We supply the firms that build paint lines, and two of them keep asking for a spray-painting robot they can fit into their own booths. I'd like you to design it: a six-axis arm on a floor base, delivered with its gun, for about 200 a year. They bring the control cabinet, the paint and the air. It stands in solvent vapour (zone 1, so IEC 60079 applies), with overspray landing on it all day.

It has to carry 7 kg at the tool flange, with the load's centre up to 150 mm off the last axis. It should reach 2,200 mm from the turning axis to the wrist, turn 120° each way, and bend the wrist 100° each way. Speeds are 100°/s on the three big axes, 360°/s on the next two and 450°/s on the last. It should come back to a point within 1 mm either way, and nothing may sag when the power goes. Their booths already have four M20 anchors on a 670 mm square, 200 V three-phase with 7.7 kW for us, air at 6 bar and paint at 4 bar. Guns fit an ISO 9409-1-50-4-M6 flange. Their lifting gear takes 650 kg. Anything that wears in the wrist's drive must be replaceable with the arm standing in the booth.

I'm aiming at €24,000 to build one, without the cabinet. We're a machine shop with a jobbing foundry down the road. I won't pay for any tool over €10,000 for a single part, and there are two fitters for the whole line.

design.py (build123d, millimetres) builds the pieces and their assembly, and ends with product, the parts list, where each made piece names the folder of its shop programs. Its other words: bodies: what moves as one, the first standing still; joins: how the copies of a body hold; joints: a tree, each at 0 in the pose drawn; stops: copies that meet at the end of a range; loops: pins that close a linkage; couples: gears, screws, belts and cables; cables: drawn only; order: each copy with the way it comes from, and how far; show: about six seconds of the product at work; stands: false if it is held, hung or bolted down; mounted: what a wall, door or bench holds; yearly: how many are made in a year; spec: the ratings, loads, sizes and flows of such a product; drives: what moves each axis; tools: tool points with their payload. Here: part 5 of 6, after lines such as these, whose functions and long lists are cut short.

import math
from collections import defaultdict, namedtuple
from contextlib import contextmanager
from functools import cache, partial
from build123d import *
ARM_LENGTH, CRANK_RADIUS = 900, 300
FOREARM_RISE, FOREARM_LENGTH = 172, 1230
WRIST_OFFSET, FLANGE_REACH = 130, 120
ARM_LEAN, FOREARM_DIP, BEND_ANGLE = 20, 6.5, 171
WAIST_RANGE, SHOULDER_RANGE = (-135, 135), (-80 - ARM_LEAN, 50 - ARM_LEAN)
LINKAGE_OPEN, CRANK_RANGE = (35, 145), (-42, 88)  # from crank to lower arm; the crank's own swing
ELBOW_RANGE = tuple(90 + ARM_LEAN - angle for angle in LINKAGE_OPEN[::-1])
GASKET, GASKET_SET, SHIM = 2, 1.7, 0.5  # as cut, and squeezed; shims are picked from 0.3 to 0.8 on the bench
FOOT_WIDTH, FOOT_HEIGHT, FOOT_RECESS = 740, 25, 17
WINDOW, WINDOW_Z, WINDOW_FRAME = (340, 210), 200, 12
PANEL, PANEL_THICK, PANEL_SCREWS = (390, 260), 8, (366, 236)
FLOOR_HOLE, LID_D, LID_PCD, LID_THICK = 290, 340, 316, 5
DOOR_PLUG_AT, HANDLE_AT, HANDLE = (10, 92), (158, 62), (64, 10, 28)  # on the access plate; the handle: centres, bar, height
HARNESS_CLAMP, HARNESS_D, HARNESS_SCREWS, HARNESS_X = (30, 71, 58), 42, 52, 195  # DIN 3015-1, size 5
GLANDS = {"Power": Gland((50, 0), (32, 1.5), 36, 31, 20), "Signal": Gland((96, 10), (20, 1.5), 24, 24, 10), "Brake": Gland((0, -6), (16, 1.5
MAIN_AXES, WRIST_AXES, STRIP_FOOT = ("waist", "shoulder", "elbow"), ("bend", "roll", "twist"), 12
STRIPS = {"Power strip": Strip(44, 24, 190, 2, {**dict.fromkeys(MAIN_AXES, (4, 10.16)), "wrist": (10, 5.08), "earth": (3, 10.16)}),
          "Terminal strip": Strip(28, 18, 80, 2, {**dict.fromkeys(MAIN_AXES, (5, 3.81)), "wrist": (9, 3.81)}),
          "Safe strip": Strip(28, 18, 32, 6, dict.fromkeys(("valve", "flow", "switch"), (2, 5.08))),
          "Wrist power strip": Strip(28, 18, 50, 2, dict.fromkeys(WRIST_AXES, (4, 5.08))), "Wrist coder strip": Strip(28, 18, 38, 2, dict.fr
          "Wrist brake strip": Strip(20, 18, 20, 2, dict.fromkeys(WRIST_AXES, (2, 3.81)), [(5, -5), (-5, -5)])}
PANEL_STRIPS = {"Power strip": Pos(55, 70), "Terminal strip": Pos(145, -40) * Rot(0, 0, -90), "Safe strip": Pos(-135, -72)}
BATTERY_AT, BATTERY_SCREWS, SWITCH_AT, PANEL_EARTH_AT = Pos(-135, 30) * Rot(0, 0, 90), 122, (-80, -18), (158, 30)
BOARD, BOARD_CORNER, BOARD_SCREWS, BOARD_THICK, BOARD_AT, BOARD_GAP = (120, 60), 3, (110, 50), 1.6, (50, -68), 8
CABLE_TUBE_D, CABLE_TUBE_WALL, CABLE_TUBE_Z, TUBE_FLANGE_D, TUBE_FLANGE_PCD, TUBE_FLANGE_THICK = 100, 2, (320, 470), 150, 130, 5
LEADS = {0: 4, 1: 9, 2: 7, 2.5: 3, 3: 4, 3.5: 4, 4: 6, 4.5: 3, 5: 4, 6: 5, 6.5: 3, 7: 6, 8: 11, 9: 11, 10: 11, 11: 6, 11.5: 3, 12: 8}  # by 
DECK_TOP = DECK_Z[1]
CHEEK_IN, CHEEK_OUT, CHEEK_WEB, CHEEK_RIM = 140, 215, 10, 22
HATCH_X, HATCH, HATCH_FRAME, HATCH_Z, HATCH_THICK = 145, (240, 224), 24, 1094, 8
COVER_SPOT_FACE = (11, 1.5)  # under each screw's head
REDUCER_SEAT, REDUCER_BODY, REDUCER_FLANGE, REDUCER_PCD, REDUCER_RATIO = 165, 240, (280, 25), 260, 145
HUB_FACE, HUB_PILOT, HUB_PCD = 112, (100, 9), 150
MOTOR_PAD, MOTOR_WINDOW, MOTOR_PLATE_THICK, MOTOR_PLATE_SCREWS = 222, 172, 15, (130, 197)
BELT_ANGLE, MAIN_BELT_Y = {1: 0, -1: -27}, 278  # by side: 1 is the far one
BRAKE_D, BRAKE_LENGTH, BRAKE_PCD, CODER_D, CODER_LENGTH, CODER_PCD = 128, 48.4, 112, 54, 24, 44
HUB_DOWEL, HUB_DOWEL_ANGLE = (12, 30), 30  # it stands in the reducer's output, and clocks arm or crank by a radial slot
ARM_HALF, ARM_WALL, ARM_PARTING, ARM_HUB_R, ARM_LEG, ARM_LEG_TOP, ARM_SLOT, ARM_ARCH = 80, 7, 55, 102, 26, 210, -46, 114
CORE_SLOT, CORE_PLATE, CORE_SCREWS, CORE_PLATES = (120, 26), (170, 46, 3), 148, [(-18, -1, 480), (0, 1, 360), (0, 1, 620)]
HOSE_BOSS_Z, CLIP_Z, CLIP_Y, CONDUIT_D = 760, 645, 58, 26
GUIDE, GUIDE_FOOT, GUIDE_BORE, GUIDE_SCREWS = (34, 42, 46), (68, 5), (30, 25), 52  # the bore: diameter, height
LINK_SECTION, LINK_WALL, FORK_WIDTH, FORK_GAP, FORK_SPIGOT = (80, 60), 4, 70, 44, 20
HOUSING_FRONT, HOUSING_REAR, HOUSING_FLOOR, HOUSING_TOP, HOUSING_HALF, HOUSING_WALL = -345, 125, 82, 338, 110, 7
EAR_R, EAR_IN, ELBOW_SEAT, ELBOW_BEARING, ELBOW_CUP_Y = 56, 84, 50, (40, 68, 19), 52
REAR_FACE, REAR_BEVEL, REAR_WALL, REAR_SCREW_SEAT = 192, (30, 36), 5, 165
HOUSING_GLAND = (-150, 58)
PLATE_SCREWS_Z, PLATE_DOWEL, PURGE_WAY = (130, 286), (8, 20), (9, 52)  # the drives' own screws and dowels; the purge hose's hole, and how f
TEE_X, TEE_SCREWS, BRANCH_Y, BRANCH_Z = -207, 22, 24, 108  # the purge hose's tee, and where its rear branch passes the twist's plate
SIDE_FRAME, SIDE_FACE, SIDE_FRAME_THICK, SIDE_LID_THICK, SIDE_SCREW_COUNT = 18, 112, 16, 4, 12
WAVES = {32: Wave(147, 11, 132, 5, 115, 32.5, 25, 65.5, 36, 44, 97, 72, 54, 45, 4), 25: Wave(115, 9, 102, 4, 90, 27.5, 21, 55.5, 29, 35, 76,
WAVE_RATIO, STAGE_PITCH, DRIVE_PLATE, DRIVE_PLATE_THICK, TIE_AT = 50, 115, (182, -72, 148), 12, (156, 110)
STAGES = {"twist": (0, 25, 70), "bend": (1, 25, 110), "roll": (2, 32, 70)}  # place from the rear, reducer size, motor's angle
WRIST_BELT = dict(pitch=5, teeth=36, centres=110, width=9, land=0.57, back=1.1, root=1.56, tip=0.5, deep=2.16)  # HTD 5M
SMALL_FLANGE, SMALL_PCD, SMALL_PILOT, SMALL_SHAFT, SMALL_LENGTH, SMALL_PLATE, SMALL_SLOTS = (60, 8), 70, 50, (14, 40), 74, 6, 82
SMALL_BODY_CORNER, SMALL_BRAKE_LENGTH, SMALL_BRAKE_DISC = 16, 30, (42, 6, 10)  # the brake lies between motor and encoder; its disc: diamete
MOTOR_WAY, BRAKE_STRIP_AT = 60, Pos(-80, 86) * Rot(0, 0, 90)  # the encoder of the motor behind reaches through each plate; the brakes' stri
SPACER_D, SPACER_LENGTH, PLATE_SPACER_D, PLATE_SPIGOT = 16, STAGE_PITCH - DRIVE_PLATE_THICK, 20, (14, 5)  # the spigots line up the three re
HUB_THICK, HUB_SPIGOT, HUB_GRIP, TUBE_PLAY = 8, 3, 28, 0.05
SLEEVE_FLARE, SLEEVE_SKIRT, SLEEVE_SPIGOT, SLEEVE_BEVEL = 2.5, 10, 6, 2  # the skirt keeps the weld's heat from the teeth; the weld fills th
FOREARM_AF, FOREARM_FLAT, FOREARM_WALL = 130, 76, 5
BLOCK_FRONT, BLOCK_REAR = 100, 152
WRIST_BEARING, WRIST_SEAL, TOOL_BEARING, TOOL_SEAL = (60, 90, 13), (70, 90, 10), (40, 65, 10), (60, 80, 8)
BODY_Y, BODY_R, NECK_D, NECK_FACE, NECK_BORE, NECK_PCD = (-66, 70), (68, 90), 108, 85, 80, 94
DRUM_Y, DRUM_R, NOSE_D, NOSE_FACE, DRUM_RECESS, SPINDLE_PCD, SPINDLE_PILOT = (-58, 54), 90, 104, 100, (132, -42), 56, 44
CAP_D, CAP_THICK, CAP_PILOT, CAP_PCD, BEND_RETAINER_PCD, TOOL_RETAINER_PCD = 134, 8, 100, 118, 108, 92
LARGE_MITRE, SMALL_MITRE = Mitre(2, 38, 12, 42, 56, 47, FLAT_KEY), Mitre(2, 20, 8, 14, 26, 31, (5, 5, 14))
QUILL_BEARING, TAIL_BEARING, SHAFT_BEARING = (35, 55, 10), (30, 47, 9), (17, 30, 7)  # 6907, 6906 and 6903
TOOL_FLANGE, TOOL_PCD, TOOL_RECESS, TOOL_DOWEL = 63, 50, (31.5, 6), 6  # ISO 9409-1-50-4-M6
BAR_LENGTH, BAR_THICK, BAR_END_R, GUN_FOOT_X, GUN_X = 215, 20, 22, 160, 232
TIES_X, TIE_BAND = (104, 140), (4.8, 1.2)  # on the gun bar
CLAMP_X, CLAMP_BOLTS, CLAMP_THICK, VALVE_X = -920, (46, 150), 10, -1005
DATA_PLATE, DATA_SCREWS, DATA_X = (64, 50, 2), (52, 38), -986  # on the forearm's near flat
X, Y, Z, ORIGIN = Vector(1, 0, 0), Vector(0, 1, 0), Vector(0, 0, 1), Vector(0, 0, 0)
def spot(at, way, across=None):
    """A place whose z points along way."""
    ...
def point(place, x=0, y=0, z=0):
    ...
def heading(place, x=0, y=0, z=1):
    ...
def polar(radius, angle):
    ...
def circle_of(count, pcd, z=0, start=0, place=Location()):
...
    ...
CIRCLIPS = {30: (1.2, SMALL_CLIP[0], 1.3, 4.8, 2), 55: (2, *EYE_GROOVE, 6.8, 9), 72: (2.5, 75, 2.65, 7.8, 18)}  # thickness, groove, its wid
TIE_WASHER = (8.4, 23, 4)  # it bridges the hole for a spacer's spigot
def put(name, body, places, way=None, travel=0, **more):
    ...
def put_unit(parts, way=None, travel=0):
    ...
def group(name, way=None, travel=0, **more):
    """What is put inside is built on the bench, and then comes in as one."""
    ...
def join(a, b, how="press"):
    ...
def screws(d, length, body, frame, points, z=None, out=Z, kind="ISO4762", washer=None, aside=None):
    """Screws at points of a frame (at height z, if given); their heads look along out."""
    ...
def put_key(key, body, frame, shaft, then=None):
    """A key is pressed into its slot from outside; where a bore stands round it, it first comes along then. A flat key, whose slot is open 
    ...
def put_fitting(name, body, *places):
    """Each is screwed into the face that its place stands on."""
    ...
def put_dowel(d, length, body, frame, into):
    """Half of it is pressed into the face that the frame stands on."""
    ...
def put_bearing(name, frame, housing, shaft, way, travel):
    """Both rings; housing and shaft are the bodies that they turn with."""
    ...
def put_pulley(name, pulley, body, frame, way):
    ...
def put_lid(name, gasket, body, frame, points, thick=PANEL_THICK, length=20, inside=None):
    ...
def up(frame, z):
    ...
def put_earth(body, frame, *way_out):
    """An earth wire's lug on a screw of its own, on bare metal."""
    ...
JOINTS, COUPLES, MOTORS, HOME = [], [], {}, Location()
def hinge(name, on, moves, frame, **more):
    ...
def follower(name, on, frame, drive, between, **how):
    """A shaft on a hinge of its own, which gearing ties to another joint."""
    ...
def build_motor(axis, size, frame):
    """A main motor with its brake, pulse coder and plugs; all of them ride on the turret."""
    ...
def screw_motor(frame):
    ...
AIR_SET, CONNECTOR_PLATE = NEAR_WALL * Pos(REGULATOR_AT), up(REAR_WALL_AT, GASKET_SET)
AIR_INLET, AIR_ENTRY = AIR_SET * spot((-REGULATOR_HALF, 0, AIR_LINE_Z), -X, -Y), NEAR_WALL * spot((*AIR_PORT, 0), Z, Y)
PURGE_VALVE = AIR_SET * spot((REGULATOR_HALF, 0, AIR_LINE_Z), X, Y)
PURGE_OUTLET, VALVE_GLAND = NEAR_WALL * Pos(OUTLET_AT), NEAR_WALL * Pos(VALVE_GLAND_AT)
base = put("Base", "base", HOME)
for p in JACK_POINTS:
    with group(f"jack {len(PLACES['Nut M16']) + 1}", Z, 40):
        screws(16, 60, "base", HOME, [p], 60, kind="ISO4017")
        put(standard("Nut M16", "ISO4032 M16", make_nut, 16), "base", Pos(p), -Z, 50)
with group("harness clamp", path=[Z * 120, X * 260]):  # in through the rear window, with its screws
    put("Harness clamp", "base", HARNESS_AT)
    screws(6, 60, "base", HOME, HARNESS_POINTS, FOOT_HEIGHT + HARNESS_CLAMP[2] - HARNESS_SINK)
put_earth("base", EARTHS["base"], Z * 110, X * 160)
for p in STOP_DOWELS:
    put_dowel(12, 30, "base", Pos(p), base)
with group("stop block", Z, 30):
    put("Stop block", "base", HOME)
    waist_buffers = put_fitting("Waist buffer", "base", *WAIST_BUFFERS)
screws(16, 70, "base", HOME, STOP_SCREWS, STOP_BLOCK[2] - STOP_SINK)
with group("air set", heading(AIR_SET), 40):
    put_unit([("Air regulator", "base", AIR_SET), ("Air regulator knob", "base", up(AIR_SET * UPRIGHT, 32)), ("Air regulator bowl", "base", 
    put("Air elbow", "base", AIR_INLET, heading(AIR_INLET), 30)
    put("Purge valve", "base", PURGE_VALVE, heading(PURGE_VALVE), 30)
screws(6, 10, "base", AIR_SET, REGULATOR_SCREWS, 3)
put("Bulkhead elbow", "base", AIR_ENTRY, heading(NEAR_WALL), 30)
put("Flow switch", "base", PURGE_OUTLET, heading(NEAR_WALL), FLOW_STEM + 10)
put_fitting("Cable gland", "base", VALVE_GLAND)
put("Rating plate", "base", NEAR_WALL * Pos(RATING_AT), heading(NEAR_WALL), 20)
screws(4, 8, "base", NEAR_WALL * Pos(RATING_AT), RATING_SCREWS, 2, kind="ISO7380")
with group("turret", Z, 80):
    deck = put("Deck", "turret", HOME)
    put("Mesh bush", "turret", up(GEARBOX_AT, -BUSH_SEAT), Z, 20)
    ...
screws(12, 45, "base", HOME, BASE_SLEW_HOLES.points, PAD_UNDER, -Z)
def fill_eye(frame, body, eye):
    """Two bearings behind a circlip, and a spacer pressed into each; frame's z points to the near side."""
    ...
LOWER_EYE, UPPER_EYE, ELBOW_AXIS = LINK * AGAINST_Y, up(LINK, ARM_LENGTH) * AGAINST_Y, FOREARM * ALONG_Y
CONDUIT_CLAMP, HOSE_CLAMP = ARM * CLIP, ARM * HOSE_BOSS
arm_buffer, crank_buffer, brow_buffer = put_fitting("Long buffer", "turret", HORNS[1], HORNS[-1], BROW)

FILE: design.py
with group("lower arm", Z, 400):
    arm = put("Lower arm", "lower arm", ARM)
    for x, side, z in CORE_PLATES:
        plate = ARM * spot((x, side * ARM_HALF, z), Y * side, Z)
        put("Core plate", "lower arm", plate, Y * side, 20)
        screws(5, 12, "lower arm", plate, [(s * CORE_SCREWS / 2, 0) for s in (1, -1)], CORE_PLATE[2], kind="ISO7380")
    for clamp in (CONDUIT_CLAMP, HOSE_CLAMP):
        put("Hose clamp", "lower arm", clamp, heading(clamp), 20)
        screws(6, 16, "lower arm", clamp, GUIDE_POINTS, GUIDE_FOOT[1], kind="ISO7380")
    elbow_buffers = put_fitting("Short buffer", "lower arm", *(ARM * at for at in CROTCH))
    put_fitting("Grease nipple", "lower arm", ARM * ARM_NIPPLE)
    for side in (1, -1):
        end = FOREARM * SIDEWAYS[side]
        join(put_bearing("Elbow bearing", up(end, ELBOW_CUP_Y), "lower arm", "forearm", Y * side, 40)[0], arm)
        join(put("Elbow seal", "lower arm", up(end, ARM_HALF - 0.5) * FLIP, Y * side, 20), arm)
    support = put_bearing("Support bearing", up(CRANK * ALONG_Y, ARM_LEG), "lower arm", "crank", -Y, 30)
    with group("crank", -Y, 150):
        crank = put("Crank", "crank", CRANK)
        journal = put("Journal", "crank", CRANK * ALONG_Y, Y, 50)
        fill_eye(LOWER_EYE, "crank", crank)
    JOINS += [[journal, crank, "press"], [support[0], arm, "press"], [support[1], journal, "press"]]

# ---- Shoulder and elbow drives ----
# The elbow's motor turns the crank, and the link carries that turn up to the forearm: with this motor at rest the forearm keeps its angle to the floor.
# Crank and link run in the open: the booth's interlocked door is their guard.
# The controller keeps both the elbow and the crank within their ranges; a buffer stands one degree beyond each end of the elbow's, and beyond the lower end of the crank's.
# Brake and pulse coder sit on the motor: before a belt is slackened, a pin goes through the cheek into arm or crank, in place of the lock plug.
hinge("shoulder", "turret", "lower arm", CRANK * ALONG_Y, range=SHOULDER_RANGE, after={"elbow": CRANK_RANGE[0] - SHOULDER_RANGE[0]})
hinge("crank", "turret", "crank", CRANK * ALONG_Y)  # the loop sets it, and it swings only through CRANK_RANGE
for axis, side, body, link, size, output_joint in [("shoulder", 1, "lower arm", ARM, "large", "shoulder"), ("elbow", -1, "crank", CRANK, "medium", "crank")]:
    frame, pad, out, fast, rotor = drive_side(side), motor_pad(side), Y * side, f"{axis} input", f"{axis} rotor"
    flange = up(link * SIDEWAYS[side], REDUCER_SEAT)
    put_fitting("Lock plug", "turret", LOCK_PORTS[side])
    with group(f"{axis} reducer", out, 130):
        _, output = put_unit([("Main reducer case", "turret", frame), ("Main reducer output", body, flange)])
        put_dowel(*HUB_DOWEL, body, link * SIDEWAYS[side] * Pos(*polar(HUB_PCD / 2, HUB_DOWEL_ANGLE), HUB_FACE) * FLIP, output)
    screws(16, 100, body, flange, circle_of(6, HUB_PCD, HUB_SCREW_SEAT))
    with group(f"{axis} input housing", out, 140):
        housing = put("Input housing", "turret", frame)
        with group(f"{axis} input shaft", -out, 140):  # the reducer's input gear comes loose with it, and takes its bearing on the press
            shaft = put("Main reducer input", fast, frame)
            rings = put_bearing("Input bearing", up(frame, INPUT_BEARING_Z), "turret", fast, out, 100)
        put("Circlip 72", "turret", up(frame, INPUT_BEARING_Z - CIRCLIPS[72][0]), -out, 110)
        put("Input O-ring", "turret", up(frame, sum(INPUT_RING_GROOVE[1:]) / 2), in_place="opened")
        join(put("Input seal", "turret", up(frame, MAIN_PULLEY_Z - 3) * FLIP, out, 70), housing)
        for name, at in zip(("Grease nipple", "Grease plug"), INPUT_PORTS[::side]):
            put_fitting(name, "turret", frame * at)
    JOINS += [[rings[0], housing, "press"], [rings[1], shaft, "press"]]
    screws(12, 60, "turret", frame, INPUT_HOUSING_HOLES.points)
    put_key(REDUCER_KEY, fast, frame, shaft)
    driven = put_pulley("Main", MAIN_PULLEY, fast, up(frame, MAIN_PULLEY_Z), out)
    with group(f"{axis} motor", out, 330):
        build_motor(axis, size, pad)
        put("Motor plate", "turret", pad, out, 100)
        screw_motor(pad)
        driver = put_pulley("Main", MAIN_PULLEY, rotor, up(pad, MAIN_BELT_Y - CHEEK_OUT + MAIN_PULLEY.width / 2) * FLIP, out)
    belt = put("Main belt", "turret", up(frame, MAIN_BELT_Y - REDUCER_SEAT), in_place="wound")  # endless: it is laid over the pulleys with the motor slid in
    screws(10, 35, "turret", pad, corners_of(MOTOR_PLATE_SCREWS, MOTOR_PLATE_THICK), washer=(10.5, 20, 2))
    screws(8, 40, "turret", pad, [(MOTOR_PLATE_SCREWS[0] / 2 + 45, p.Y, p.Z) for p in BELT_JACK_HOLES.points], out=X, kind="ISO4026")  # they bear on those screws, tighten the belt and keep it so
    follower(fast, "turret", spot(point(frame, 0, 0, INPUT_BEARING_Z), Y), output_joint, [shaft, output], ratio=REDUCER_RATIO, unit=True)
    follower(rotor, "turret", spot(pad.position, Y), fast, [driver, driven], belt=belt)

# ---- Elbow housing with the wrist's drives ----
ROLL_AXIS, AHEAD, SKYWARD = WRIST * ALONG_X, heading(FOREARM, -1, 0, 0), heading(FOREARM)
STAGE_BODY = {"twist": "twist tube", "bend": "bend tube", "roll": "wrist body"}
HOUSING_FITTING, WRIST_PLUGS = FOREARM * spot((*HOUSING_GLAND, HOUSING_FLOOR), -Z), {}
BRAKE_STRIP = FOREARM * stage_plate("roll") * BRAKE_STRIP_AT


def build_stage(name):
    """One wrist drive on its plate: reducer, pulleys, motor, belt, and the tube that it turns."""
    _, size, angle = STAGES[name]
    wave, body, fast, rotor, title = WAVES[size], STAGE_BODY[name], f"{name} input", f"{name} rotor", name.capitalize()
    front = FOREARM * stage_plate(name)
    frame = front * Rot(0, 0, angle)
    motor, pulley_at = frame * Pos(WRIST_BELT["centres"], 0, -DRIVE_PLATE_THICK) * FLIP, up(frame, wave_end(wave)) * FLIP
    brake, belt_z = up(motor, -SMALL_LENGTH) * FLIP, wave_end(wave) - PULLEY_BELT_Z
    coder = up(brake, SMALL_BRAKE_LENGTH)
    put(f"{title} drive plate", "forearm", up(front, -DRIVE_PLATE_THICK))
    _, output, shaft = put_unit([(f"Wave {size} housing", "forearm", frame), (f"Wave {size} output", body, frame), (f"Wave {size} input", fast, frame)], AHEAD, 60)
    screws(wave.screw, 20, "forearm", frame, circle_of(12, wave.pcd, wave.thick, 15))
    driven = put(f"Reducer pulley {size}", fast, pulley_at, -AHEAD, 20)
    screws(wave.hub_screw, 20, fast, pulley_at, circle_of(6, wave.hub_pcd, PULLEY_LENGTH))
    with group(f"{name} motor", -AHEAD, 170):
        MOTORS[name] = put_unit([("Wrist motor", "forearm", motor), ("Wrist motor shaft", rotor, motor), ("Wrist motor brake", "forearm", brake), ("Wrist motor encoder", "forearm", coder)])
        WRIST_PLUGS[name] = [coder * Pos(socket.points[0]) for socket in WRIST_SOCKETS]
        for plug, at in zip(("Wrist power plug", "Small plug", "Brake plug"), WRIST_PLUGS[name]):
            put_fitting(plug, "forearm", at)
        put("Wrist motor plate", "forearm", motor, -AHEAD, 50)
        screws(4, 14, "forearm", motor, circle_of(4, SMALL_PCD, -SMALL_FLANGE[1], 45), out=-Z)
        put_key(SMALL_MOTOR_KEY, rotor, motor, MOTORS[name][1])
        driver = put_pulley("Wrist", SMALL_PULLEY, rotor, up(motor, SMALL_PULLEY.width / 2 - belt_z - DRIVE_PLATE_THICK) * FLIP, -AHEAD)
    belt = put("Wrist belt", "forearm", up(frame, belt_z), in_place="wound")  # endless: it slides on over the reducer's pulley, which has no rear flange
    screws(5, 16, "forearm", motor, [(0, s * SMALL_SLOTS / 2) for s in (1, -1)], SMALL_PLATE, washer=(5.3, 10, 1))
    with group(f"{name} tube", AHEAD, 90):
        tube = put(f"{title} tube", body, ROLL_AXIS)  # its welds are dressed flush, and it is straightened until its tip runs true within 0.2
        join(put(f"{title} hub", body, up(frame, wave.face), -AHEAD, HUB_GRIP + 10), tube, "weld")
        join(put(f"{title} sleeve", body, ROLL_AXIS, AHEAD, SLEEVE_SPIGOT + 10), tube, "weld")
    screws(wave.screw, wave.screw + 10 + wave.screw % 2, body, frame, circle_of(12, wave.out_pcd, wave.face + HUB_THICK))
    # An inner tube also turns with the tubes round it, and its motor adds those turns; each is tied to its own joint only
    follower(fast, "forearm", spot(front.position, -AHEAD), "roll" if name == "roll" else body, [shaft, output], ratio=-WAVE_RATIO, unit=True)
    follower(rotor, "forearm", spot(motor.position, -AHEAD), fast, [driver, driven], belt=belt)


with group("elbow housing", SKYWARD, 160):
    elbow_housing = put("Elbow housing", "forearm", FOREARM)
    fill_eye(UPPER_EYE, "forearm", elbow_housing)
    put("Conduit fitting", "forearm", HOUSING_FITTING, -SKYWARD, 30)
    for name, at in HOUSING_STRIPS.items():
        put(name, "forearm", FOREARM * at, path=[SKYWARD * 10, -AHEAD * 480])
    put_earth("forearm", FOREARM * EARTHS["housing"], -AHEAD * 480)
    put("Purge tee", "forearm", FOREARM * HOUSING_TEE, path=[SKYWARD * 20, -AHEAD * 480])
    for y, z in PLATE_DOWELS:
        put_dowel(*PLATE_DOWEL, "forearm", FOREARM * spot((HOUSING_REAR, y, z), X), elbow_housing)
    screws(3, 20, "forearm", FOREARM, HOUSING_STRIP_HOLES.points, out=-Z)
    screws(3, 16, "forearm", FOREARM, HOUSING_TEE_HOLES.points, out=-Z)
put("Elbow shaft", "forearm", FOREARM * AGAINST_Y, -Y, 230)
screws(6, 20, "forearm", FOREARM * AGAINST_Y, ELBOW_HEAD_HOLES.points)
with group("elbow sleeve", Y, 50):
    put("Elbow sleeve", "forearm", ELBOW_AXIS)
    put("Setting ring", "forearm", ELBOW_AXIS, -Y, 40)
screws(16, 45, "forearm", ELBOW_AXIS, [(0, 0, HEAD_Y)])

with group("link", AHEAD, 160):
    link_tube = put("Link tube", "link", LINK)
    join(put("Long fork", "link", LINK, -heading(LINK), 30), link_tube, "weld")
    join(put("Short fork", "link", up(LINK, ARM_LENGTH) * Rot(0, 180, 0), heading(LINK), 30), link_tube, "weld")
for eye in (LOWER_EYE, UPPER_EYE):
    put("Link pin", "link", eye, -Y, 80)
    put("Pin cap", "link", up(eye * FLIP, FORK_WIDTH / 2), Y, 10)
    screws(8, 20, "link", eye * FLIP, [(0, 0, FORK_WIDTH / 2 + FLATS["Pin cap"].thick)])
hinge("elbow", "lower arm", "forearm", ELBOW_AXIS, range=ELBOW_RANGE)
hinge("link pin", "crank", "link", LINK * ALONG_Y)  # it swings only as far as the elbow does

with group("wrist drives", -AHEAD, 1400):  # one cartridge: it draws out at the rear on its rails with its tubes, and arm and wrist stay on
    for name in STAGES:
        if name == "twist":
            build_stage(name)
            continue
        put("Plate spacer", "forearm", [FOREARM * stage_plate(name) * Pos(p) for p in corners_of(TIE_AT, -STAGE_PITCH)], AHEAD, 20)
        with group(f"{name} drive", AHEAD, 1300):
            build_stage(name)
            if name == "roll":
                put("Wrist brake strip", "forearm", BRAKE_STRIP, AHEAD, 30)
                screws(3, 20, "forearm", BRAKE_STRIP, strip_holes("Wrist brake strip").points, -DRIVE_PLATE_THICK, -Z)
    rear_plate = FOREARM * stage_plate("twist") * FLIP
    screws(8, 270, "forearm", rear_plate, corners_of(TIE_AT, (270 + DRIVE_PLATE_THICK) / 2 - STAGE_PITCH), kind="ROD")
    for face in (up(rear_plate, DRIVE_PLATE_THICK), FOREARM * stage_plate("roll")):
        put("Large washer M8", "forearm", [face * Pos(p) for p in corners_of(TIE_AT)], heading(face), 20)
        put(standard("Nut M8", "ISO4032 M8", make_nut, 8), "forearm", [face * Pos(p) for p in corners_of(TIE_AT, TIE_WASHER[2])], heading(face), 20)
screws(6, 20, "forearm", FOREARM, [(HOUSING_REAR + DRIVE_PLATE_THICK - PLATE_SINK[1], y, z) for y, z in PLATE_SCREWS], out=X)

put("Elbow gasket", "forearm", FOREARM * Pos(HOUSING_REAR + DRIVE_PLATE_THICK, 0) * ALONG_X, -AHEAD, 70)
put("Elbow cover", "forearm", FOREARM, -AHEAD, 70)
screws(6, 55, "forearm", FOREARM, [(REAR_SCREW_SEAT, y, z) for y, z in REAR_SCREWS], out=X)
put("Vent", "forearm", FOREARM * spot(REAR_COVER_HOLES[1].points[0], X), -AHEAD, 20)

SIDE_LID_Y = SIDE_FACE + GASKET_SET + SIDE_LID_THICK
for name, y in (("Side gasket", SIDE_FACE + GASKET), ("Side lid", SIDE_LID_Y)):
    put(name, "forearm", FOREARM * Pos(0, y) * Location(Plane.XZ), Y, 20)
screws(5, 14, "forearm", FOREARM, [(p.X, SIDE_LID_Y, p.Y) for p in SIDE_SCREWS], out=Y, kind="ISO7380")


def screw_flange(frame):
    for side in (1, -1):
        screws(10, 40, "forearm", frame, [p for p in FLANGE_HOLES.points if p.X * side > 0], aside=Y * side * 80)


FOREARM_AXIS = up(FOREARM, FOREARM_RISE) * ALONG_X
with group("forearm", AHEAD, 900):
    forearm_tube = put("Forearm tube", "forearm", FOREARM_AXIS)
    join(put("Forearm flange", "forearm", FOREARM * FRONT_FACE, -AHEAD, 20), forearm_tube, "weld")
    join(put("Forearm flange", "forearm", up(ROLL_AXIS, BLOCK_REAR), AHEAD, 20), forearm_tube, "weld")
screw_flange(FOREARM * FRONT_FACE)
put("Data plate", "forearm", FOREARM_AXIS * DATA_AT, -Y, 20)
screws(4, 8, "forearm", FOREARM_AXIS * DATA_AT, corners_of(DATA_SCREWS, DATA_PLATE[2]), kind="ISO7380")


# ---- Wrist ----
def put_mitre(size, body, frame, shaft, way, far=False):
    """A mitre gear slides over its keys against a shim, picked for 0.02 of backlash; a set screw or an end cap keeps it there."""
    sizes, shaft_at, frame = {"Large": LARGE_MITRE, "Small": SMALL_MITRE}[size], frame, up(frame, WRIST_OFFSET) * FLIP if far else frame
    put(f"{size} shim", body, up(frame, sizes.back), way, 40)
    for key in key_seats(sizes, -1, WRIST_OFFSET) if far else key_seats(sizes):
        put_key(key, body, shaft_at, shaft, way * 30)
    gear = put(f"{size} mitre gear", body, frame, way, 40)
    if size == "Large":
        screws(MITRE_SET_HOLE.d, 6, body, frame, [(0, sizes.bore / 2 + 6, MITRE_SET_HOLE.points[0].Z)], out=Y, kind="ISO4026")
    else:
        put("Gear cap", body, up(frame, SMALL_NOSE) * FLIP, way, 10)
        screws(4, 12, body, frame, [(0, 0, SMALL_NOSE - FLATS["Gear cap"].thick)], out=-Z, kind="ISO7380")
    return gear


BEND_AXIS, CROSS_AXIS, TOOL_AXIS = WRIST * ALONG_Y * Rot(0, 0, LARGE_TURN), WRIST * ALONG_Y * Rot(0, 0, SMALL_TURN), DRUM * Rot(0, 0, SMALL_TURN)
DOWN, CLIP_30_Z = heading(TOOL), SHAFT_BEARING_Z - CIRCLIPS[30][0]
NEAR_PAIR, FAR_PAIR = (SHAFT_BEARING_Z + SHAFT_BEARING[2], SHAFT_BEARING_Z), (FAR_BEARING_Z, FAR_BEARING_Z + SHAFT_BEARING[2])
with group("wrist", AHEAD, 130):
    wrist_body = put("Wrist body", "wrist body", WRIST)
    with group("roll quill", -AHEAD, 80):
        roll_quill = put("Roll quill", "wrist body", ROLL_AXIS)
        join(put("Bend seal", "wrist body", up(ROLL_AXIS, BEND_SEAL_Z) * FLIP, AHEAD, 70), roll_quill)
        with group("bend quill", AHEAD, 160):
            bend_quill = put("Bend quill", "bend tube", ROLL_AXIS)
            join(put("Twist seal", "bend tube", up(ROLL_AXIS, TWIST_SEAL_Z) * FLIP, AHEAD, 70), bend_quill)
            for name, z in (("Quill bearing", QUILL_BEARING_Z), ("Tail bearing", TAIL_BEARING_Z)):
                join(put_bearing(name, up(ROLL_AXIS, z), "wrist body", "bend tube", -AHEAD, 110)[1], bend_quill)
            with group("twist shaft", AHEAD, 190):
                twist_shaft = put("Twist shaft", "twist tube", ROLL_AXIS)
                for z, way, travel in (*((z, AHEAD, 40) for z in NEAR_PAIR), (TWIST_BEARING_Z, -AHEAD, 130)):
                    join(put_bearing("Shaft bearing", up(ROLL_AXIS, z), "bend tube", "twist tube", way, travel)[1], twist_shaft)
            put("Circlip 30", "bend tube", up(ROLL_AXIS, CLIP_30_Z), AHEAD, 25)
        put("Circlip 55", "wrist body", up(ROLL_AXIS, QUILL_BEARING_Z - CIRCLIPS[55][0]), AHEAD, 45)
        bend_gear = put_mitre("Large", "bend tube", ROLL_AXIS, bend_quill, AHEAD)
        twist_gear = put_mitre("Small", "twist tube", ROLL_AXIS, twist_shaft, AHEAD)
    screws(5, 16, "wrist body", ROLL_AXIS, ROLL_QUILL_HOLES.points)
    with group("wrist block", -AHEAD, 120):
        block = put("Wrist block", "forearm", ROLL_AXIS)
        join(put("Wrist seal", "forearm", up(ROLL_AXIS, BLOCK_FRONT), AHEAD, 20), block)
        put_fitting("Grease nipple", "forearm", ROLL_AXIS * BLOCK_NIPPLE)
        put("Wrist shim", "forearm", up(ROLL_AXIS, ROLL_BEARING_Z - SHIM), -AHEAD, 30)  # picked so that the flange pinches the split outer ring by 0.03
    put_bearing("Wrist bearing", up(ROLL_AXIS, ROLL_BEARING_Z), "forearm", "wrist body", -AHEAD, 90)
    put("Wrist ring nut", "wrist body", up(ROLL_AXIS, ROLL_NUT_Z), -AHEAD, 80)
    retainer_at = up(WRIST * ALONG_Y, BODY_Y[1])
    put("Wrist shim", "wrist body", up(BEND_AXIS, BEND_BEARING_Z - SHIM), Y, 30)
    with group("bend spindle", Y, 80):
        spindle = put("Bend spindle", "drum", BEND_AXIS)
        with group("bend retainer", -Y, 70):
            retainer = put("Bend retainer", "wrist body", retainer_at)
            join(put("Wrist seal", "wrist body", up(retainer_at, WRIST_SEAL[2] + 2) * FLIP, Y, 20), retainer)
        put_bearing("Wrist bearing", up(BEND_AXIS, BEND_BEARING_Z), "wrist body", "drum", -Y, 50)
        put("Wrist ring nut", "drum", up(BEND_AXIS, BEND_BEARING_Z) * FLIP, -Y, 40)
        with group("cross shaft", -Y, 100):
            cross_shaft = put("Cross shaft", "cross shaft", CROSS_AXIS)
            for z, way in (*((z, -Y) for z in NEAR_PAIR), *((z, Y) for z in FAR_PAIR)):
                join(put_bearing("Shaft bearing", up(CROSS_AXIS, z), "drum", "cross shaft", way, 50)[1], cross_shaft)
        put("Circlip 30", "drum", up(BEND_AXIS, CLIP_30_Z), -Y, 25)
        drum_gear = put_mitre("Large", "drum", BEND_AXIS, spindle, -Y)
        near_gear = put_mitre("Small", "cross shaft", CROSS_AXIS, cross_shaft, -Y)
        far_gear = put_mitre("Small", "cross shaft", CROSS_AXIS, cross_shaft, Y, far=True)
    screws(5, 20, "wrist body", retainer_at, BEND_RETAINER_HOLES.points)
    put("Wrist drum", "drum", DRUM, Y, 70)
    screws(5, 20, "drum", DRUM * ALONG_Y, circle_of(6, SPINDLE_PCD, DRUM_ROOM_Y[0]))
    retainer_at = up(DRUM, NOSE_FACE)
    put("Tool shim", "drum", up(DRUM, TOOL_BEARING_Z - SHIM), DOWN, 30)
    with group("tool spindle", DOWN, 100):
        tool_spindle = put("Tool spindle", "flange", TOOL_AXIS)
        with group("tool retainer", -DOWN, 110):
            retainer = put("Tool retainer", "drum", retainer_at)
            join(put("Tool seal", "drum", up(retainer_at, TOOL_SEAL[2] + 2) * FLIP, DOWN, 20), retainer)
        put_bearing("Tool bearing", up(DRUM, TOOL_BEARING_Z), "drum", "flange", -DOWN, 100)
        put("Tool ring nut", "flange", up(DRUM, TOOL_BEARING_Z) * FLIP, -DOWN, 90)
        tool_gear = put_mitre("Small", "flange", TOOL_AXIS, tool_spindle, -DOWN)
    screws(4, 12, "drum", retainer_at, TOOL_RETAINER_HOLES.points, TOOL_SEAL[2] + 2 - TOOL_RETAINER_HOLES.sink[1])
    for body, cap in (("wrist body", up(WRIST * AGAINST_Y, -BODY_Y[0])), ("drum", up(DRUM * ALONG_Y, DRUM_Y[1]))):
        with group(f"{body} cap", heading(cap), 20):
            put("Wrist cap", body, cap)
            put("Cap O-ring", body, up(cap, sum(CAP_GROOVE[1:]) / 2), in_place="opened")
        screws(4, 10, body, cap, WRIST_CAP_HOLES.points, CAP_THICK - WRIST_CAP_HOLES.sink[1])
    for body, frame, ports in (("wrist body", WRIST, BODY_PORTS), ("drum", DRUM, DRUM_PORTS)):
        put_fitting("Grease plug", body, *(up(frame * at, -2) for at in ports))
screw_flange(up(ROLL_AXIS, BLOCK_REAR))
STRAIGHT = 270 - BEND_ANGLE  # the bend at which the flange looks along the forearm
hinge("roll", "forearm", "wrist body", up(ROLL_AXIS, ROLL_BEARING_Z), range=(-360, 360))
hinge("bend", "wrist body", "drum", up(BEND_AXIS, BEND_BEARING_Z), range=(STRAIGHT - 120, STRAIGHT + 120))
hinge("twist", "drum", "flange", up(DRUM, TOOL_BEARING_Z), range=(-360, 360), after={"bend": STRAIGHT})  # with the wrist bent square, the gun bar would meet the forearm
follower("bend tube", "wrist body", up(ROLL_AXIS, QUILL_BEARING_Z), "bend", [bend_gear, drum_gear], ratio=-1)
follower("cross shaft", "drum", up(CROSS_AXIS, FAR_BEARING_Z), "twist", [far_gear, tool_gear], ratio=1)
follower("twist tube", "bend tube", up(ROLL_AXIS, SHAFT_BEARING_Z), "cross shaft", [twist_gear, near_gear], ratio=-1)

# ---- Covers and electrics ----
STRIP_PLACES = {**{name: ("base", CONNECTOR_PLATE * at * FLIP) for name, at in PANEL_STRIPS.items()}, **{name: ("forearm", FOREARM * at) for name, at in HOUSING_STRIPS.items()},
                "Wrist brake strip": ("forearm", BRAKE_STRIP)}
BOARD_PLACE, BATTERY_PLACE, SWITCH_PLACE = (CONNECTOR_PLATE * at * FLIP for at in (Pos(BOARD_AT), BATTERY_AT, Pos(SWITCH_AT)))
GLAND_PLACES = {name: CONNECTOR_PLATE * Pos(*gland.at, PANEL_THICK) for name, gland in GLANDS.items()}
PANEL_EARTH = CONNECTOR_PLATE * spot(PANEL_EARTH_AT, -Z, -X)


def build_connector_plate(frame):
    out = heading(frame)
    put("Connector plate", "base", frame)
    for name, at in GLAND_PLACES.items():
        put_fitting(f"{name} gland", "base", at)
    put_earth("base", PANEL_EARTH)
    put("Pressure switch", "base", SWITCH_PLACE, -out, 20)
    for name in PANEL_STRIPS:
        put(name, *STRIP_PLACES[name], -out, 60)
        screws(3, 16, *STRIP_PLACES[name], strip_holes(name).points, -PANEL_THICK, -Z)
    put("Battery box", "base", BATTERY_PLACE, -out, 60)
    screws(4, 10, "base", BATTERY_PLACE, pair(BATTERY_SCREWS), 3)
    put("Board spacer", "base", [BOARD_PLACE * Pos(p) for p in corners_of(BOARD_SCREWS)], -out, 60)
    put("Junction board", "base", up(BOARD_PLACE, BOARD_GAP), -out, 60)
    screws(3, 16, "base", BOARD_PLACE, corners_of(BOARD_SCREWS, BOARD_GAP + BOARD_THICK))


def build_access_plate(frame):
    put("Access plate", "base", frame)
    put("Handle", "base", frame * Pos(*HANDLE_AT, PANEL_THICK), heading(frame), 20)
    put("Door strip", "base", frame * DOOR_RIB_AT, heading(frame), 20)
    screws(5, 16, "base", frame, DOOR_SCREWS, 0, -Z)
    put_fitting("Test plug", "base", frame * Pos(*DOOR_PLUG_AT, PANEL_THICK))


put_lid("Connector plate", "Panel gasket", "base", REAR_WALL_AT, PANEL_POINTS, inside=build_connector_plate)
put_lid("Access plate", "Panel gasket", "base", FRONT_WALL, PANEL_POINTS, inside=build_access_plate)
put_lid("Floor lid", "Lid gasket", "base", Pos(0, 0, FOOT_RECESS) * FLIP, circle_of(8, LID_PCD), LID_THICK, 14)
put_lid("Hatch", "Hatch gasket", "turret", Pos(HATCH_X, 0, HATCH_Z), HATCH_POINTS, length=30)
for name, side in (("Near cover", -1), ("Far cover", 1)):
    put("Cover gasket", "turret", Pos(0, side * CHEEK_OUT + (GASKET if side > 0 else 0), 0) * Location(Plane.XZ), Y * side, 130)
    put(name, "turret", HOME, Y * side, 130)
    screws(6, 20, "turret", HOME, [(p.X, side * (COVER_BACK - COVER_SPOT_FACE[1]), p.Y) for p in cover_screws()], out=Y * side)
    put("Vent", "turret", spot(COVER_HOLES[side][1].points[0], Y * side), Y * side, 20)
BRIDGE_TOP = up(BRIDGE, SPACER_LENGTH + FLATS["Hose bridge"].thick)
put("Conduit fitting", "turret", BRIDGE, heading(BRIDGE), 30)
put("Spacer", "turret", [BRIDGE * Pos(p) for p in BRIDGE_POSTS], heading(BRIDGE), 20)
put("Hose bridge", "turret", up(BRIDGE, SPACER_LENGTH), heading(BRIDGE), 20)
screws(8, 130, "turret", BRIDGE_TOP, BRIDGE_POSTS, 0)
HOSES = (8, 6, 8)  # atomising air, trigger air, paint
for d, p in zip(HOSES, BRIDGE_UNIONS):
    put(f"Hose union {d}", "turret", BRIDGE_TOP * Pos(p), heading(BRIDGE), 30)

# ---- Valve block and gun ----
VALVE_PLATE, CLAMP_PLATE = (FOREARM * Pos(CLAMP_X, 0, FOREARM_RISE + s * FOREARM_AF / 2) * turned for s, turned in ((1, HOME), (-1, FLIP)))
VALVES = up(VALVE_PLATE, CLAMP_THICK)
put("Valve plate", "forearm", VALVE_PLATE, SKYWARD, 30)
put("Clamp plate", "forearm", CLAMP_PLATE, -SKYWARD, 30)
screws(10, 170, "forearm", CLAMP_PLATE, corners_of(CLAMP_BOLTS, CLAMP_THICK), kind="ISO4017", washer=(10.5, 20, 2))
put("Washer M10", "forearm", [VALVES * Pos(p) for p in corners_of(CLAMP_BOLTS)], SKYWARD, 30)
put(standard("Lock nut M10", "ISO7040 M10", make_lock_nut, 10), "forearm", [VALVES * Pos(p) for p in corners_of(CLAMP_BOLTS, 2)], SKYWARD, 30)  # to 4 N m only, which the plates bear
put("Valve block", "forearm", VALVES, SKYWARD, 40)
screws(6, 20, "forearm", VALVES, VALVE_SCREWS, VALVE_FOOT[2], washer=WASHER_M6)
put_dowel(TOOL_DOWEL, 16, "flange", TOOL * Pos(TOOL_PCD / 2, 0), tool_spindle)
with group("gun", DOWN, 60):
    gun_bar = put("Gun bar", "flange", TOOL)
    for name, x in zip(("Inner cable tie", "Outer cable tie"), TIES_X):
        join(put(name, "flange", TOOL * spot((x, 0, BAR_THICK / 2), X), in_place="tied"), gun_bar, "tie")
    put_unit([("Fluid regulator", "flange", TOOL), ("Fluid gauge", "flange", TOOL * GAUGE_AT)], -DOWN, 20)
    screws(5, 30, "flange", TOOL, FLUID_REGULATOR_SCREWS, BAR_THICK)
    put_unit([("Spray gun", "flange", TOOL), ("Air cap", "flange", TOOL * Pos(GUN_X, 0, GUN_BODY[2]))], DOWN, 20)
    screws(5, 30, "flange", TOOL, GUN_SCREWS, 0, -Z)
screws(6, 20, "flange", TOOL, BAR_HOLES[0].points, BAR_THICK - BAR_SINK)


# ======== Cables and hoses ========
# The cabinet outside the booth holds the six amplifiers with their fuses, the brake supply, the purge controller with its Ex i barriers, and the stop chain.
#   It caps the arm's total draw at 7.7 kW. For teaching with the booth's door open it has a three-position enabling switch, intrinsically safe, and a limit of 250 mm/s.
#   Its four cables pass sealed glands in the connector plate and are plugged only inside the purge: to part one, the plate must come off, and the falling pressure cuts every rail that isn't Ex ia.
# Rail 200 V three-phase, amplifiers -> a 20 mm cable of 9 x 4, 9 x 0.75 and 1 x 10 mm2 -> power gland -> power strip, on which each core has its pole:
#   shoulder motor 14 A (42 A peak), waist and elbow motors 11 A (33 A peak): four 57 A poles and an 11 mm lead of 4 x 4 mm2 each, to a 50 A plug;
#   three wrist motors 2.6 A (8 A peak): ten 12 A poles and a 9 mm lead of 10 x 0.75 mm2, in the conduit to the wrist power strip, then a 5 mm lead each, to a 14 A plug.
# Earth, the 10 mm2 core -> power strip: a 6 mm2 wire each to the lugs on base, connector plate and deck; every motor's lead has an earth core, and the wrist's goes on to the elbow housing's lug.
# Rail 24 V 5 A, brake supply -> an 8 mm cable of four pairs, each with a relay in its return -> brake gland -> junction board, which has a fuse and a 50 V clamp for each pair, so that a brake closes in about 50 ms:
#   three main brakes 1.25 A: a pair and a 4 mm lead each, to a 4 A plug;
#   three wrist brakes 0.32 A, which share the fourth pair as their axes are coupled: a 4 mm lead of 2 x 0.5 mm2 in the conduit to the wrist brake strip, then a 4 mm lead each, to a 4 A plug.
#   The stop button at the cabinet opens this rail and those relays. The amplifiers hold the arm on their stored charge until the brakes have closed, also when the supply fails; only then does their contactor short all motors.
#   With the drives off, a key switch and a hold-to-run button for each pair release one main brake alone, or the wrist's three.
# Rail 5 V 1.5 A, amplifiers -> a 10 mm cable -> signal gland -> terminal strip: five poles and a 6 mm shielded lead to each main pulse coder;
#   nine poles and a 7 mm lead in the conduit to the wrist coder strip, then a 5 mm lead to each of the wrist's three.
# Only two rails are live before the purge; both are Ex ia, and their leads are blue and screened:
#   12 V 45 mA, barriers -> a 7 mm cable of its own -> safe gland -> safe strip: a 4 mm lead each to purge valve, flow switch and pressure switch;
#   6 V 40 mA, battery unit -> four 3 mm leads, tied along the coders' leads, to the three main coders' plugs and the wrist coder strip: it keeps their counts. It never leaves the purge, and its diodes shut out the 5 V.
# Purge air, 200 l/min at 2 bar: regulator -> purge valve -> a hose in the harness -> a tee in the elbow housing. One branch goes to the far end of the forearm, the other into the elbow's rear cover,
#   from where the air sweeps all three wrist motors; both flow back through conduit, turret and base -> flow switch, the only outlet.
#   The controller opens the valve, and lets the other rails on after 15 minutes of a proven 150 l/min (2250 l, over five changes of 400 l); from then on the pressure switch, in the last room, lies in the stop chain.
# Paint, atomising air and trigger air come from the booth's mixing panel to the unions on the hose bridge, and go on outside the arm.
CABLES = []
TERMINALS = {"supply": (0, -22), "waist": (-35, 22), "shoulder": (-11, 22), "elbow": (18.5, 22), "wrist": (40, 22)}  # on the board
POWER_LEAD, SIGNAL_LEAD, EARTH_LEAD, SAFE_LEAD = "#d9731a rubber", "#3f7f4a rubber", "#a9c22b rubber", "#4a86c8 rubber"
BATTERY_LANES = {2: 2.5, 11: 11.5, 4: 4.5, 7: 6.5}  # by the lane of its coder's lead
BATTERY_LEAD = LEADS[BATTERY_LANES[2]]
HARNESS_Z = FOOT_HEIGHT + HARNESS_CLAMP[2] / 2
WAIST_LOOP = [(HARNESS_X + 20, HARNESS_Z, 180, 0), (HARNESS_X - 20, HARNESS_Z, 180, 0), (-170, HARNESS_Z + 6, 180, 0.1), (-244, 134, 90, 0.3), (-170, 208, 0, 0.5)]  # x, z, heading, how far the bundle has opened


def cable(d, finish, *stations):
    CABLES.append({"d": d, "finish": finish, "through": [[body, Vector(at), Vector(way).normalized()] for body, at, way in stations]})


def on(body, frame, at, way):
    """A station given in a frame."""
    return body, point(frame, *at), heading(frame, *way)


def strip_end(name, lead=None, way=Z, feed=False, pole=0):
    """The top of a lead's plug, or of the feed's terminals."""
    strip = STRIPS[name]
    x = plug_places(name)[lead][0] + pole * strip.plugs[lead][1] if lead else 0
    return on(*STRIP_PLACES[name], (x, strip.width / 4 * (1 if feed else -1), strip.height), way)


def over_panel(u, v, height, way):
    """A station inside the base, so high over the connector plate."""
    return on("base", CONNECTOR_PLATE, (u, v, -height), way)


def arch(start, end, rise):
    """From one upright terminal over to another; rise is from the middle between them."""
    return [start, (start[0], (start[1] + end[1]) / 2 + start[2] * rise, end[1] - start[1]), end]


def from_cabinet(name):
    """A cable from the floor behind the base into its gland."""
    gland, at = GLANDS[name], GLAND_PLACES[name]
    y, z = at.position.Y, at.position.Z
    return [("base", (640, y + 60, gland.cable / 2), (-1, -0.4, 0)), ("base", (500, y + 12, z / 2), (-0.55, -0.1, 1)), on("base", at, (0, 0, gland.height + 5), -Z)]


def lug_end(body, frame):
    return on(body, frame, (LUG_REACH, 0, LUG_BARREL / 2), -X)


def board_end(name, sign=1):
    """The top of a header on the board, where its plug stands: sign is 1 for a lead that starts there."""
    x, y = TERMINALS[name]
    return on("base", BOARD_PLACE, (x, y, BOARD_GAP + BOARD_THICK + 11), Vector(0, math.copysign(0.6, y), 1) * sign)


def riser(start, k):
    """From a terminal in the base through the harness clamp, round the free loop that takes up the waist's turn, and up the cable tube in lane k."""
    thick = LEADS[k] > 8
    alike = [n for n, d in LEADS.items() if (d > 8) == thick]
    packed, opened = Vector(polar(7.8 if thick else 16.8, 360 * (alike.index(k) + 0.5) / len(alike))), Vector(lane(k))
    _, y, z = start[1]
    stations = [start, *[("base", (274 + packed.X, (y + packed.Y) / 2, 140), -Z)] * (z > WINDOW_Z - 5)]  # the upper ones hang down first
    for x, z, angle, spread in WAIST_LOOP:
        (u, v, _), (along_x, along_z) = packed + (opened - packed) * spread, polar(1, angle)
        stations.append(("base", (x + u * along_z, v, z - u * along_x), (along_x, 0, along_z)))
    return [*stations, *(("turret", opened + Z * z, Z) for z in (CABLE_TUBE_Z[0] - 5, CABLE_TUBE_Z[1] + 15))]


def tied_along(stations, d, side):
    """The way of a battery lead that is tied to a lead of that diameter, at first on that side of it."""
    way_out = []
    for body, at, way in stations:
        along = Vector(way).normalized()
        side = (side - along * side.dot(along)).normalized()
        way_out.append((body, Vector(at) + side * (d + BATTERY_LEAD) / 2, way))
    return way_out


def battery_riser(k):
    """From the battery unit's outlet for that lane."""
    outlet = BATTERY_OUTLETS[list(BATTERY_LANES.values()).index(k)]
    return riser(on("base", BATTERY_PLACE, (*outlet, BATTERY_BOX[2] + BATTERY_OUTLET[1]), Z), k)


RUNS = {  # lane, and the way through the turret's box: power, signal and brake lead
    "waist": [(10, [((90, -110, 660), Z), ((97, -128, 795), (0, 0.1, 1)), ((105, -79, 843), (0.1, 1, -0.1))]), (11, [((110, -92, 590), (0.6, -0.3, 1)), ((150, -112, 700), Z), ((180, -90, 860), Z), ((180, -45, 905), Y)]),
              (0, [((92, 70, 590), (0.4, 0.6, 1)), ((140, 100, 680), (0.4, 0, 1)), ((180, 100, 840), Z), ((180, 73, 872), -Y)])],
    "shoulder": [(9, [((0, -20, 570), (0.5, 0.3, 1)), ((84, 30, 700), Z), ((88, 0, 790), (0, -0.7, 1)), ((100, -74, 900), Z)]),
                 (4, [((-50, 100, 680), Z), ((-30, 40, 825), (0.2, -1, 0.1)), ((20, -60, 832), -Y), ((32, -104, 875), Z)]), (5, [((-70, 75, 660), Z), ((-30, 10, 800), (0.3, -1, 0.3)), ((20, -72, 838), (0.4, 0, 1))])],
    "elbow": [(8, [((10, 14, 600), (0.2, 0, 1))]), (7, [((-22, 74, 660), Z)]), (3, [((62, 80, 640), Z), ((40, 70, 745), (-0.6, 0, 1))])]}
for axis, runs in RUNS.items():
    ends = [(POWER_LEAD, strip_end("Power strip", axis), (*POWER_SOCKET, PLUG_LENGTH)), (SIGNAL_LEAD, strip_end("Terminal strip", axis), (0, 0, BRAKE_LENGTH + CODER_LENGTH + PLUG_LENGTH)),
            ("black rubber", board_end(axis), (*BRAKE_SOCKET, BRAKE_LENGTH + PLUG_LENGTH))]
    for (finish, start, at), (n, run) in zip(ends, runs):
        stations = [*(("turret", *station) for station in run), on("turret", MOTORS[axis][2], at, -Z)]
        cable(LEADS[n], finish, *riser(start, n), *stations)
        if n in BATTERY_LANES:
            cable(BATTERY_LEAD, SAFE_LEAD, *battery_riser(BATTERY_LANES[n]), *tied_along(stations, LEADS[n], Vector(lane(BATTERY_LANES[n])) - Vector(lane(n))))
PURGE_FEED = [on("base", AIR_ENTRY, (0, 0, -BULKHEAD), -Z), ("base", (80, -230, 200), X), ("base", Vector(250, -90, 200), (0.5, 1, -0.5))]
TEE = FOREARM * HOUSING_TEE
WRIST_CODER_RUN = [on("forearm", FOREARM, (-190, 54, 142), -X), on("forearm", FOREARM, (-270, 53, 142), -X), strip_end("Wrist coder strip", way=-Z, feed=True)]

for n, finish, (u, v), starts, ends in [
        (1, POWER_LEAD, polar(5, 180), riser(strip_end("Power strip", "wrist"), 1), arch(on("forearm", HOUSING_FITTING, (-5, 0, -32), -Z), strip_end("Wrist power strip", way=-Z, feed=True), 28)),
        (2, SIGNAL_LEAD, polar(5, 60), riser(strip_end("Terminal strip", "wrist"), 2), WRIST_CODER_RUN),
        (2.5, SAFE_LEAD, polar(7.5, 0), battery_riser(2.5), tied_along(WRIST_CODER_RUN, LEADS[2], Y)),
        (3.5, "black rubber", polar(7.3, -118), riser(board_end("wrist"), 3.5), [on("forearm", FOREARM, (-152, 78, 210), Z), strip_end("Wrist brake strip", way=-Z, feed=True)]),
        (12, "black plastic", polar(5, -60), PURGE_FEED[:-1] + riser(PURGE_FEED[-1], 12), [on("forearm", FOREARM, (-178, 39, 146), (-1, -0.55, 0)), on("forearm", TEE, (0, 0, TEE_Z + TEE_REACH), -Z)])]:
    run = [((90, 90, 590), (0.5, 0.5, 1)), ((165, 118, 700), (0.4, 0, 1)), ((215, 118, 880), Z), ((222, 178, 990), Z), ((160, 180, 1044), -X)]
    cable(LEADS[n], finish, *starts, *(("turret", Vector(at) + Vector(u, v, 0), way) for at, way in run),
          on("turret", BRIDGE, (u - 70, v, -62), X), on("turret", BRIDGE, (u, v, -14), Z), on("turret", BRIDGE, (u, v, 10), Z))
    cable(LEADS[n], finish, on("forearm", HOUSING_FITTING, (u, v, 10), -Z), on("forearm", HOUSING_FITTING, (u, v, -14), -Z), *ends)
# The tee's two branches end open, and blow the purge air out
cable(8, "black plastic", on("forearm", TEE, (-TEE_REACH, 0, TEE_Z), -X), *(on("forearm", FOREARM * FRONT_FACE, (0, PURGE_WAY[1], z), Z) for z in (-40, 45, FOREARM_ENDS[1] - FOREARM_ENDS[0] - 30)))
cable(8, "black plastic", on("forearm", TEE, (TEE_REACH, 0, TEE_Z), X),  # along the floor, under the drives' plates
      *(on("forearm", FOREARM, (x, BRANCH_Y, z), X) for x, z in ((-130, HOUSING_FLOOR + 12), (40, HOUSING_FLOOR + 12), (HOUSING_REAR - 25, BRANCH_Z), (HOUSING_REAR + 35, BRANCH_Z))))

cable(5, EARTH_LEAD, *riser(strip_end("Power strip", "earth", pole=-1), 6), ("turret", (-60, 0, DECK_TOP + 48), -X), ("turret", (-83, 0, DECK_TOP + 22), -Z), lug_end("turret", EARTHS["deck"]))
cable(5, EARTH_LEAD, strip_end("Power strip", "earth", pole=1), ("base", (255, 150, 200), (0, -0.3, -1)), ("base", (270, 70, 62), (0, -0.2, -1)), lug_end("base", EARTHS["base"]))
cable(5, EARTH_LEAD, strip_end("Power strip", "earth"), over_panel(140, 50, 66, (-0.4, -1, 0)), on("base", PANEL_EARTH, (LUG_REACH + 22, 0, 24), -Z), lug_end("base", PANEL_EARTH))
cable(5, EARTH_LEAD, on(*STRIP_PLACES["Wrist power strip"], (0, STRIPS["Wrist power strip"].width / 2, STRIP_FOOT / 2), Y), lug_end("forearm", FOREARM * EARTHS["housing"]))

cable(GLANDS["Power"].cable, "grey rubber", *from_cabinet("Power"), on("base", GLAND_PLACES["Power"], (0, 0, -PANEL_THICK / 2), -Z))
for lead, angle in zip(STRIPS["Power strip"].plugs, (198, 126, 54, -18, -90)):  # its sheath ends in the gland, and the cores fan out in five bundles
    start, end = on("base", GLAND_PLACES["Power"], (*polar(6, angle), -PANEL_THICK / 2), -Z), strip_end("Power strip", lead, -Z, True)
    cable(7, "grey rubber", start, *arch(("base", start[1] + start[2] * (PANEL_THICK / 2 + STRIPS["Power strip"].height), start[2]), end, 30))
for name, finish, end, rise in [("Signal", "grey rubber", strip_end("Terminal strip", way=-Z, feed=True), 33), ("Brake", "grey rubber", board_end("supply", -1), 25), ("Safe", SAFE_LEAD, strip_end("Safe strip", way=-Z, feed=True), 27)]:
    cable(GLANDS[name].cable, finish, *from_cabinet(name), *arch(on("base", GLAND_PLACES[name], (0, 0, -PANEL_THICK - 18), -Z), end, rise))
cable(4, SAFE_LEAD, *arch(on("base", SWITCH_PLACE, (-8, 0, SWITCH_BODY[1]), Z), strip_end("Safe strip", "switch", -Z), 36))
cable(4, SAFE_LEAD, on("base", PURGE_OUTLET, (9, 0, 10 - FLOW_STEM), X), ("base", (245, -200, 135), (0.6, 1, 0)), strip_end("Safe strip", "flow", -Z))
cable(4, "black rubber", on("base", PURGE_VALVE, (58, 0, 40), X), on("base", NEAR_WALL, (-114, 125, 48), (1, 0, 0.4)), on("base", NEAR_WALL, (-88, 84, 50), (0.2, -1, -0.2)),
      *(on("base", VALVE_GLAND, (0, 0, z), -Z) for z in (20, -12)), ("base", (100, -250, 225), (1, 0.3, -0.2)), ("base", (250, -185, 165), (1, 0.6, -0.5)), strip_end("Safe strip", "valve", -Z))


def service_loop(at, radius, shift):
    """Three quarters of a free turn behind the lower arm, which pays out as shoulder and elbow swing."""
    out, aside = Vector(polar(1, 54)), Vector(polar(shift, -36))
    return [on("lower arm", ARM, Vector(at) + out * (radius - x) + Z * z + aside * k / 3, out * z + Z * x) for k in range(4) for x, z in [polar(radius, 90 * k)]]


cable(CONDUIT_D, "#d8d5d6 plastic", on("turret", BRIDGE, (0, 0, 12), Z), on("turret", BRIDGE_TOP, (0, -2, 0), Z), *service_loop((-62, 180, 480), 120, -40), on("lower arm", ARM, (-122, 112, 440), (-0.05, -0.7, 0.7)),
      *(on("lower arm", CONDUIT_CLAMP, (x, 0, GUIDE_BORE[1]), -X) for x in (35, -20)), on("forearm", HOUSING_FITTING, (0, 0, 40), -Z), on("forearm", HOUSING_FITTING, (0, 0, 12), -Z))
for k, (finish, strip) in enumerate(((POWER_LEAD, "Wrist power strip"), (SIGNAL_LEAD, "Wrist coder strip"))):
    runs = {"roll": [((-268 - 6 * k, 0, 256), (-0.1, 1, -0.4))], "bend": [((-170, 46 - 8 * k, 268 + 16 * k), (-1, 0.2, -0.2))],
            "twist": [((-66, -97, 285 + 9 * k), -X), ((-120, -97, 285 + 9 * k), -X), ((-225 - 9 * k, -70, 232), (-0.5, 1, -0.3)), ((-248 - 12 * k, 20, 218), Y)]}
    for name, run in runs.items():
        end = strip_end(strip, name, -Z)
        x, y, _ = point(FOREARM.inverse(), *end[1])
        cable(5, finish, on("forearm", WRIST_PLUGS[name][k], (0, 0, PLUG_LENGTH), Z), *(on("forearm", FOREARM, *station) for station in (*run, ((x, max(y, 42), FOREARM_RISE), -Z))), end)
BRAKE_RUNS = {"bend": [((-139, 65.5, 260.5), (0, 1, -1.3))], "roll": [((-262, 4, 278), (0, 1, -0.2)), ((-200, 72, 268), X)],
              "twist": [((-55, -6, 324), -X), ((-120, 0, 324), -X), ((-160, 50, 302), (0, 1, -0.6))]}
for name, run in BRAKE_RUNS.items():
    cable(LEADS[3.5], "black rubber", on("forearm", WRIST_PLUGS[name][2], (0, 0, PLUG_LENGTH), Z), *(on("forearm", FOREARM, *station) for station in run), strip_end("Wrist brake strip", name, -Z))

# The purge's supply; then atomising air, trigger air and paint, which slide in their guide on the lower arm as the conduit does in its own
cable(8, "#c4d6cb plastic", on("base", AIR_INLET, (ELBOW_REACH[1], 0, ELBOW_REACH[0]), X), ("base", (-235, -425, 50), (0.3, -0.4, -1)), ("base", (-130, -470, 6), X), ("base", (130, -440, 75), (1, 0.2, 0.15)),
      ("base", (280, -395, 135), (0.3, 0.6, 0.7)), ("base", (400, -300, 60), (0.6, 0.5, -0.8)), ("base", (480, -200, 5), (0.5, 1, 0)))
cable(8, "black plastic", on("base", PURGE_VALVE, (0, 0, 84), Z), on("base", AIR_ENTRY, (ELBOW_REACH[1], 0, ELBOW_REACH[0]), -X))
for k, (d, union, y) in enumerate(zip(HOSES, BRIDGE_UNIONS, VALVE_PORTS)):
    bore = Z * GUIDE_BORE[1] + Vector(0, *polar(6, 120 * k))
    cable(d, "#8d8f6a plastic", on("turret", BRIDGE_TOP, (*union, 40), Z), *service_loop((16 + y / 2, 188 - y / 3, 490), 104, 30), on("lower arm", ARM, (30 + y / 2, 150 - y / 3, 510), (-0.2, -0.4, 1)),
          on("lower arm", HOSE_CLAMP, bore - X * 25, X), on("lower arm", HOSE_CLAMP, bore + X * 25, X),
          on("forearm", FOREARM, (-130, 145 + y / 2, 170), (-0.7, 0, 0.7)), on("forearm", FOREARM, (-340, 136 + y / 2, 266), (-1, -0.3, 0.1)), on("forearm", FOREARM, (-690, 20 + y, 292), -X),
          on("forearm", VALVES, (VALVE_BLOCK_X + VALVE_BLOCK[0] / 2 + 10, y, VALVE_PORT_Z), -X))
# These three go round the wrist outside it: with them fitted, a spraying program keeps roll and twist within a quarter turn of this pose. The joints' ranges are the bare wrist's
for d, y, z in zip((12, 6, 12), VALVE_PORTS, (GUN_AIR_Z, GUN_TRIGGER_Z, FLUID_PORT_Z)):
    cable(d, "black rubber", on("forearm", VALVES, (VALVE_BLOCK_X - VALVE_BLOCK[0] / 2 - 10, y, VALVE_PORT_Z), -X), on("forearm", WRIST, (24 - y / 3, -110 + y / 3, 100 + y / 2), (-0.3, -0.9, -0.4)),
          on("forearm", WRIST, (-30 - y / 1.5, -215, -20), (-0.3, 0, -1)), on("flange", TOOL, (45, -150 + y, 32 + z / 3), (0.5, 0.85, 0.2)), on("flange", TOOL, (120, -46, z), (1, 0.6, 0)), on("flange", TOOL, (GUN_X - NIPPLE_REACH, 0, z), X))
cable(8, "#d8d5d6 plastic", on("flange", TOOL, (GUN_X + NIPPLE_REACH, 0, FLUID_PORT_Z), X), on("flange", TOOL, (GUN_X + NIPPLE_REACH + 32, 0, (FLUID_PORT_Z + GUN_PAINT_Z) / 2), Z),
      on("flange", TOOL, (GUN_X + NIPPLE_REACH - 8, 0, GUN_PAINT_Z), -X))


if __name__ == "__main__":
    assembly = Compound(children=[
        *[at * piece("Base") for at in PLACES["Base"]],  # Base
        *[at * piece("Deck") for at in PLACES["Deck"]],  # Deck
        *[at * piece("Turret") for at in PLACES["Turret"]],  # Turret
        *[at * piece("Near cover") for at in PLACES["Near cover"]],  # Near cover
        *[at * piece("Far cover") for at in PLACES["Far cover"]],  # Far cover
        *[at * piece("Lower arm") for at in PLACES["Lower arm"]],  # Lower arm
        *[at * piece("Crank") for at in PLACES["Crank"]],  # Crank
        *[at * piece("Elbow housing") for at in PLACES["Elbow housing"]],  # Elbow housing
        *[at * piece("Elbow cover") for at in PLACES["Elbow cover"]],  # Elbow cover
        *[at * piece("Wrist body") for at in PLACES["Wrist body"]],  # Wrist body
        *[at * piece("Wrist drum") for at in PLACES["Wrist drum"]],  # Wrist drum
        *[at * piece("Access plate") for at in PLACES["Access plate"]],  # Access plate
        *[at * piece("Connector plate") for at in PLACES["Connector plate"]],  # Connector plate
        *[at * piece("Floor lid") for at in PLACES["Floor lid"]],  # Floor lid
        *[at * piece("Rating plate") for at in PLACES["Rating plate"]],  # Rating plate
        *[at * piece("Hatch") for at in PLACES["Hatch"]],  # Hatch
        *[at * piece("Hose bridge") for at in PLACES["Hose bridge"]],  # Hose bridge
        *[at * piece("Core plate") for at in PLACES["Core plate"]],  # Core plate
        *[at * piece("Tube flange") for at in PLACES["Tube flange"]],  # Tube flange
        *[at * piece("Motor plate") for at in PLACES["Motor plate"]],  # Motor plate
        *[at * piece("Wrist motor plate") for at in PLACES["Wrist motor plate"]],  # Wrist motor plate
        *[at * piece("Twist drive plate") for at in PLACES["Twist drive plate"]],  # Twist drive plate
        *[at * piece("Bend drive plate") for at in PLACES["Bend drive plate"]],  # Bend drive plate
        *[at * piece("Roll drive plate") for at in PLACES["Roll drive plate"]],  # Roll drive plate
        *[at * piece("Valve plate") for at in PLACES["Valve plate"]],  # Valve plate
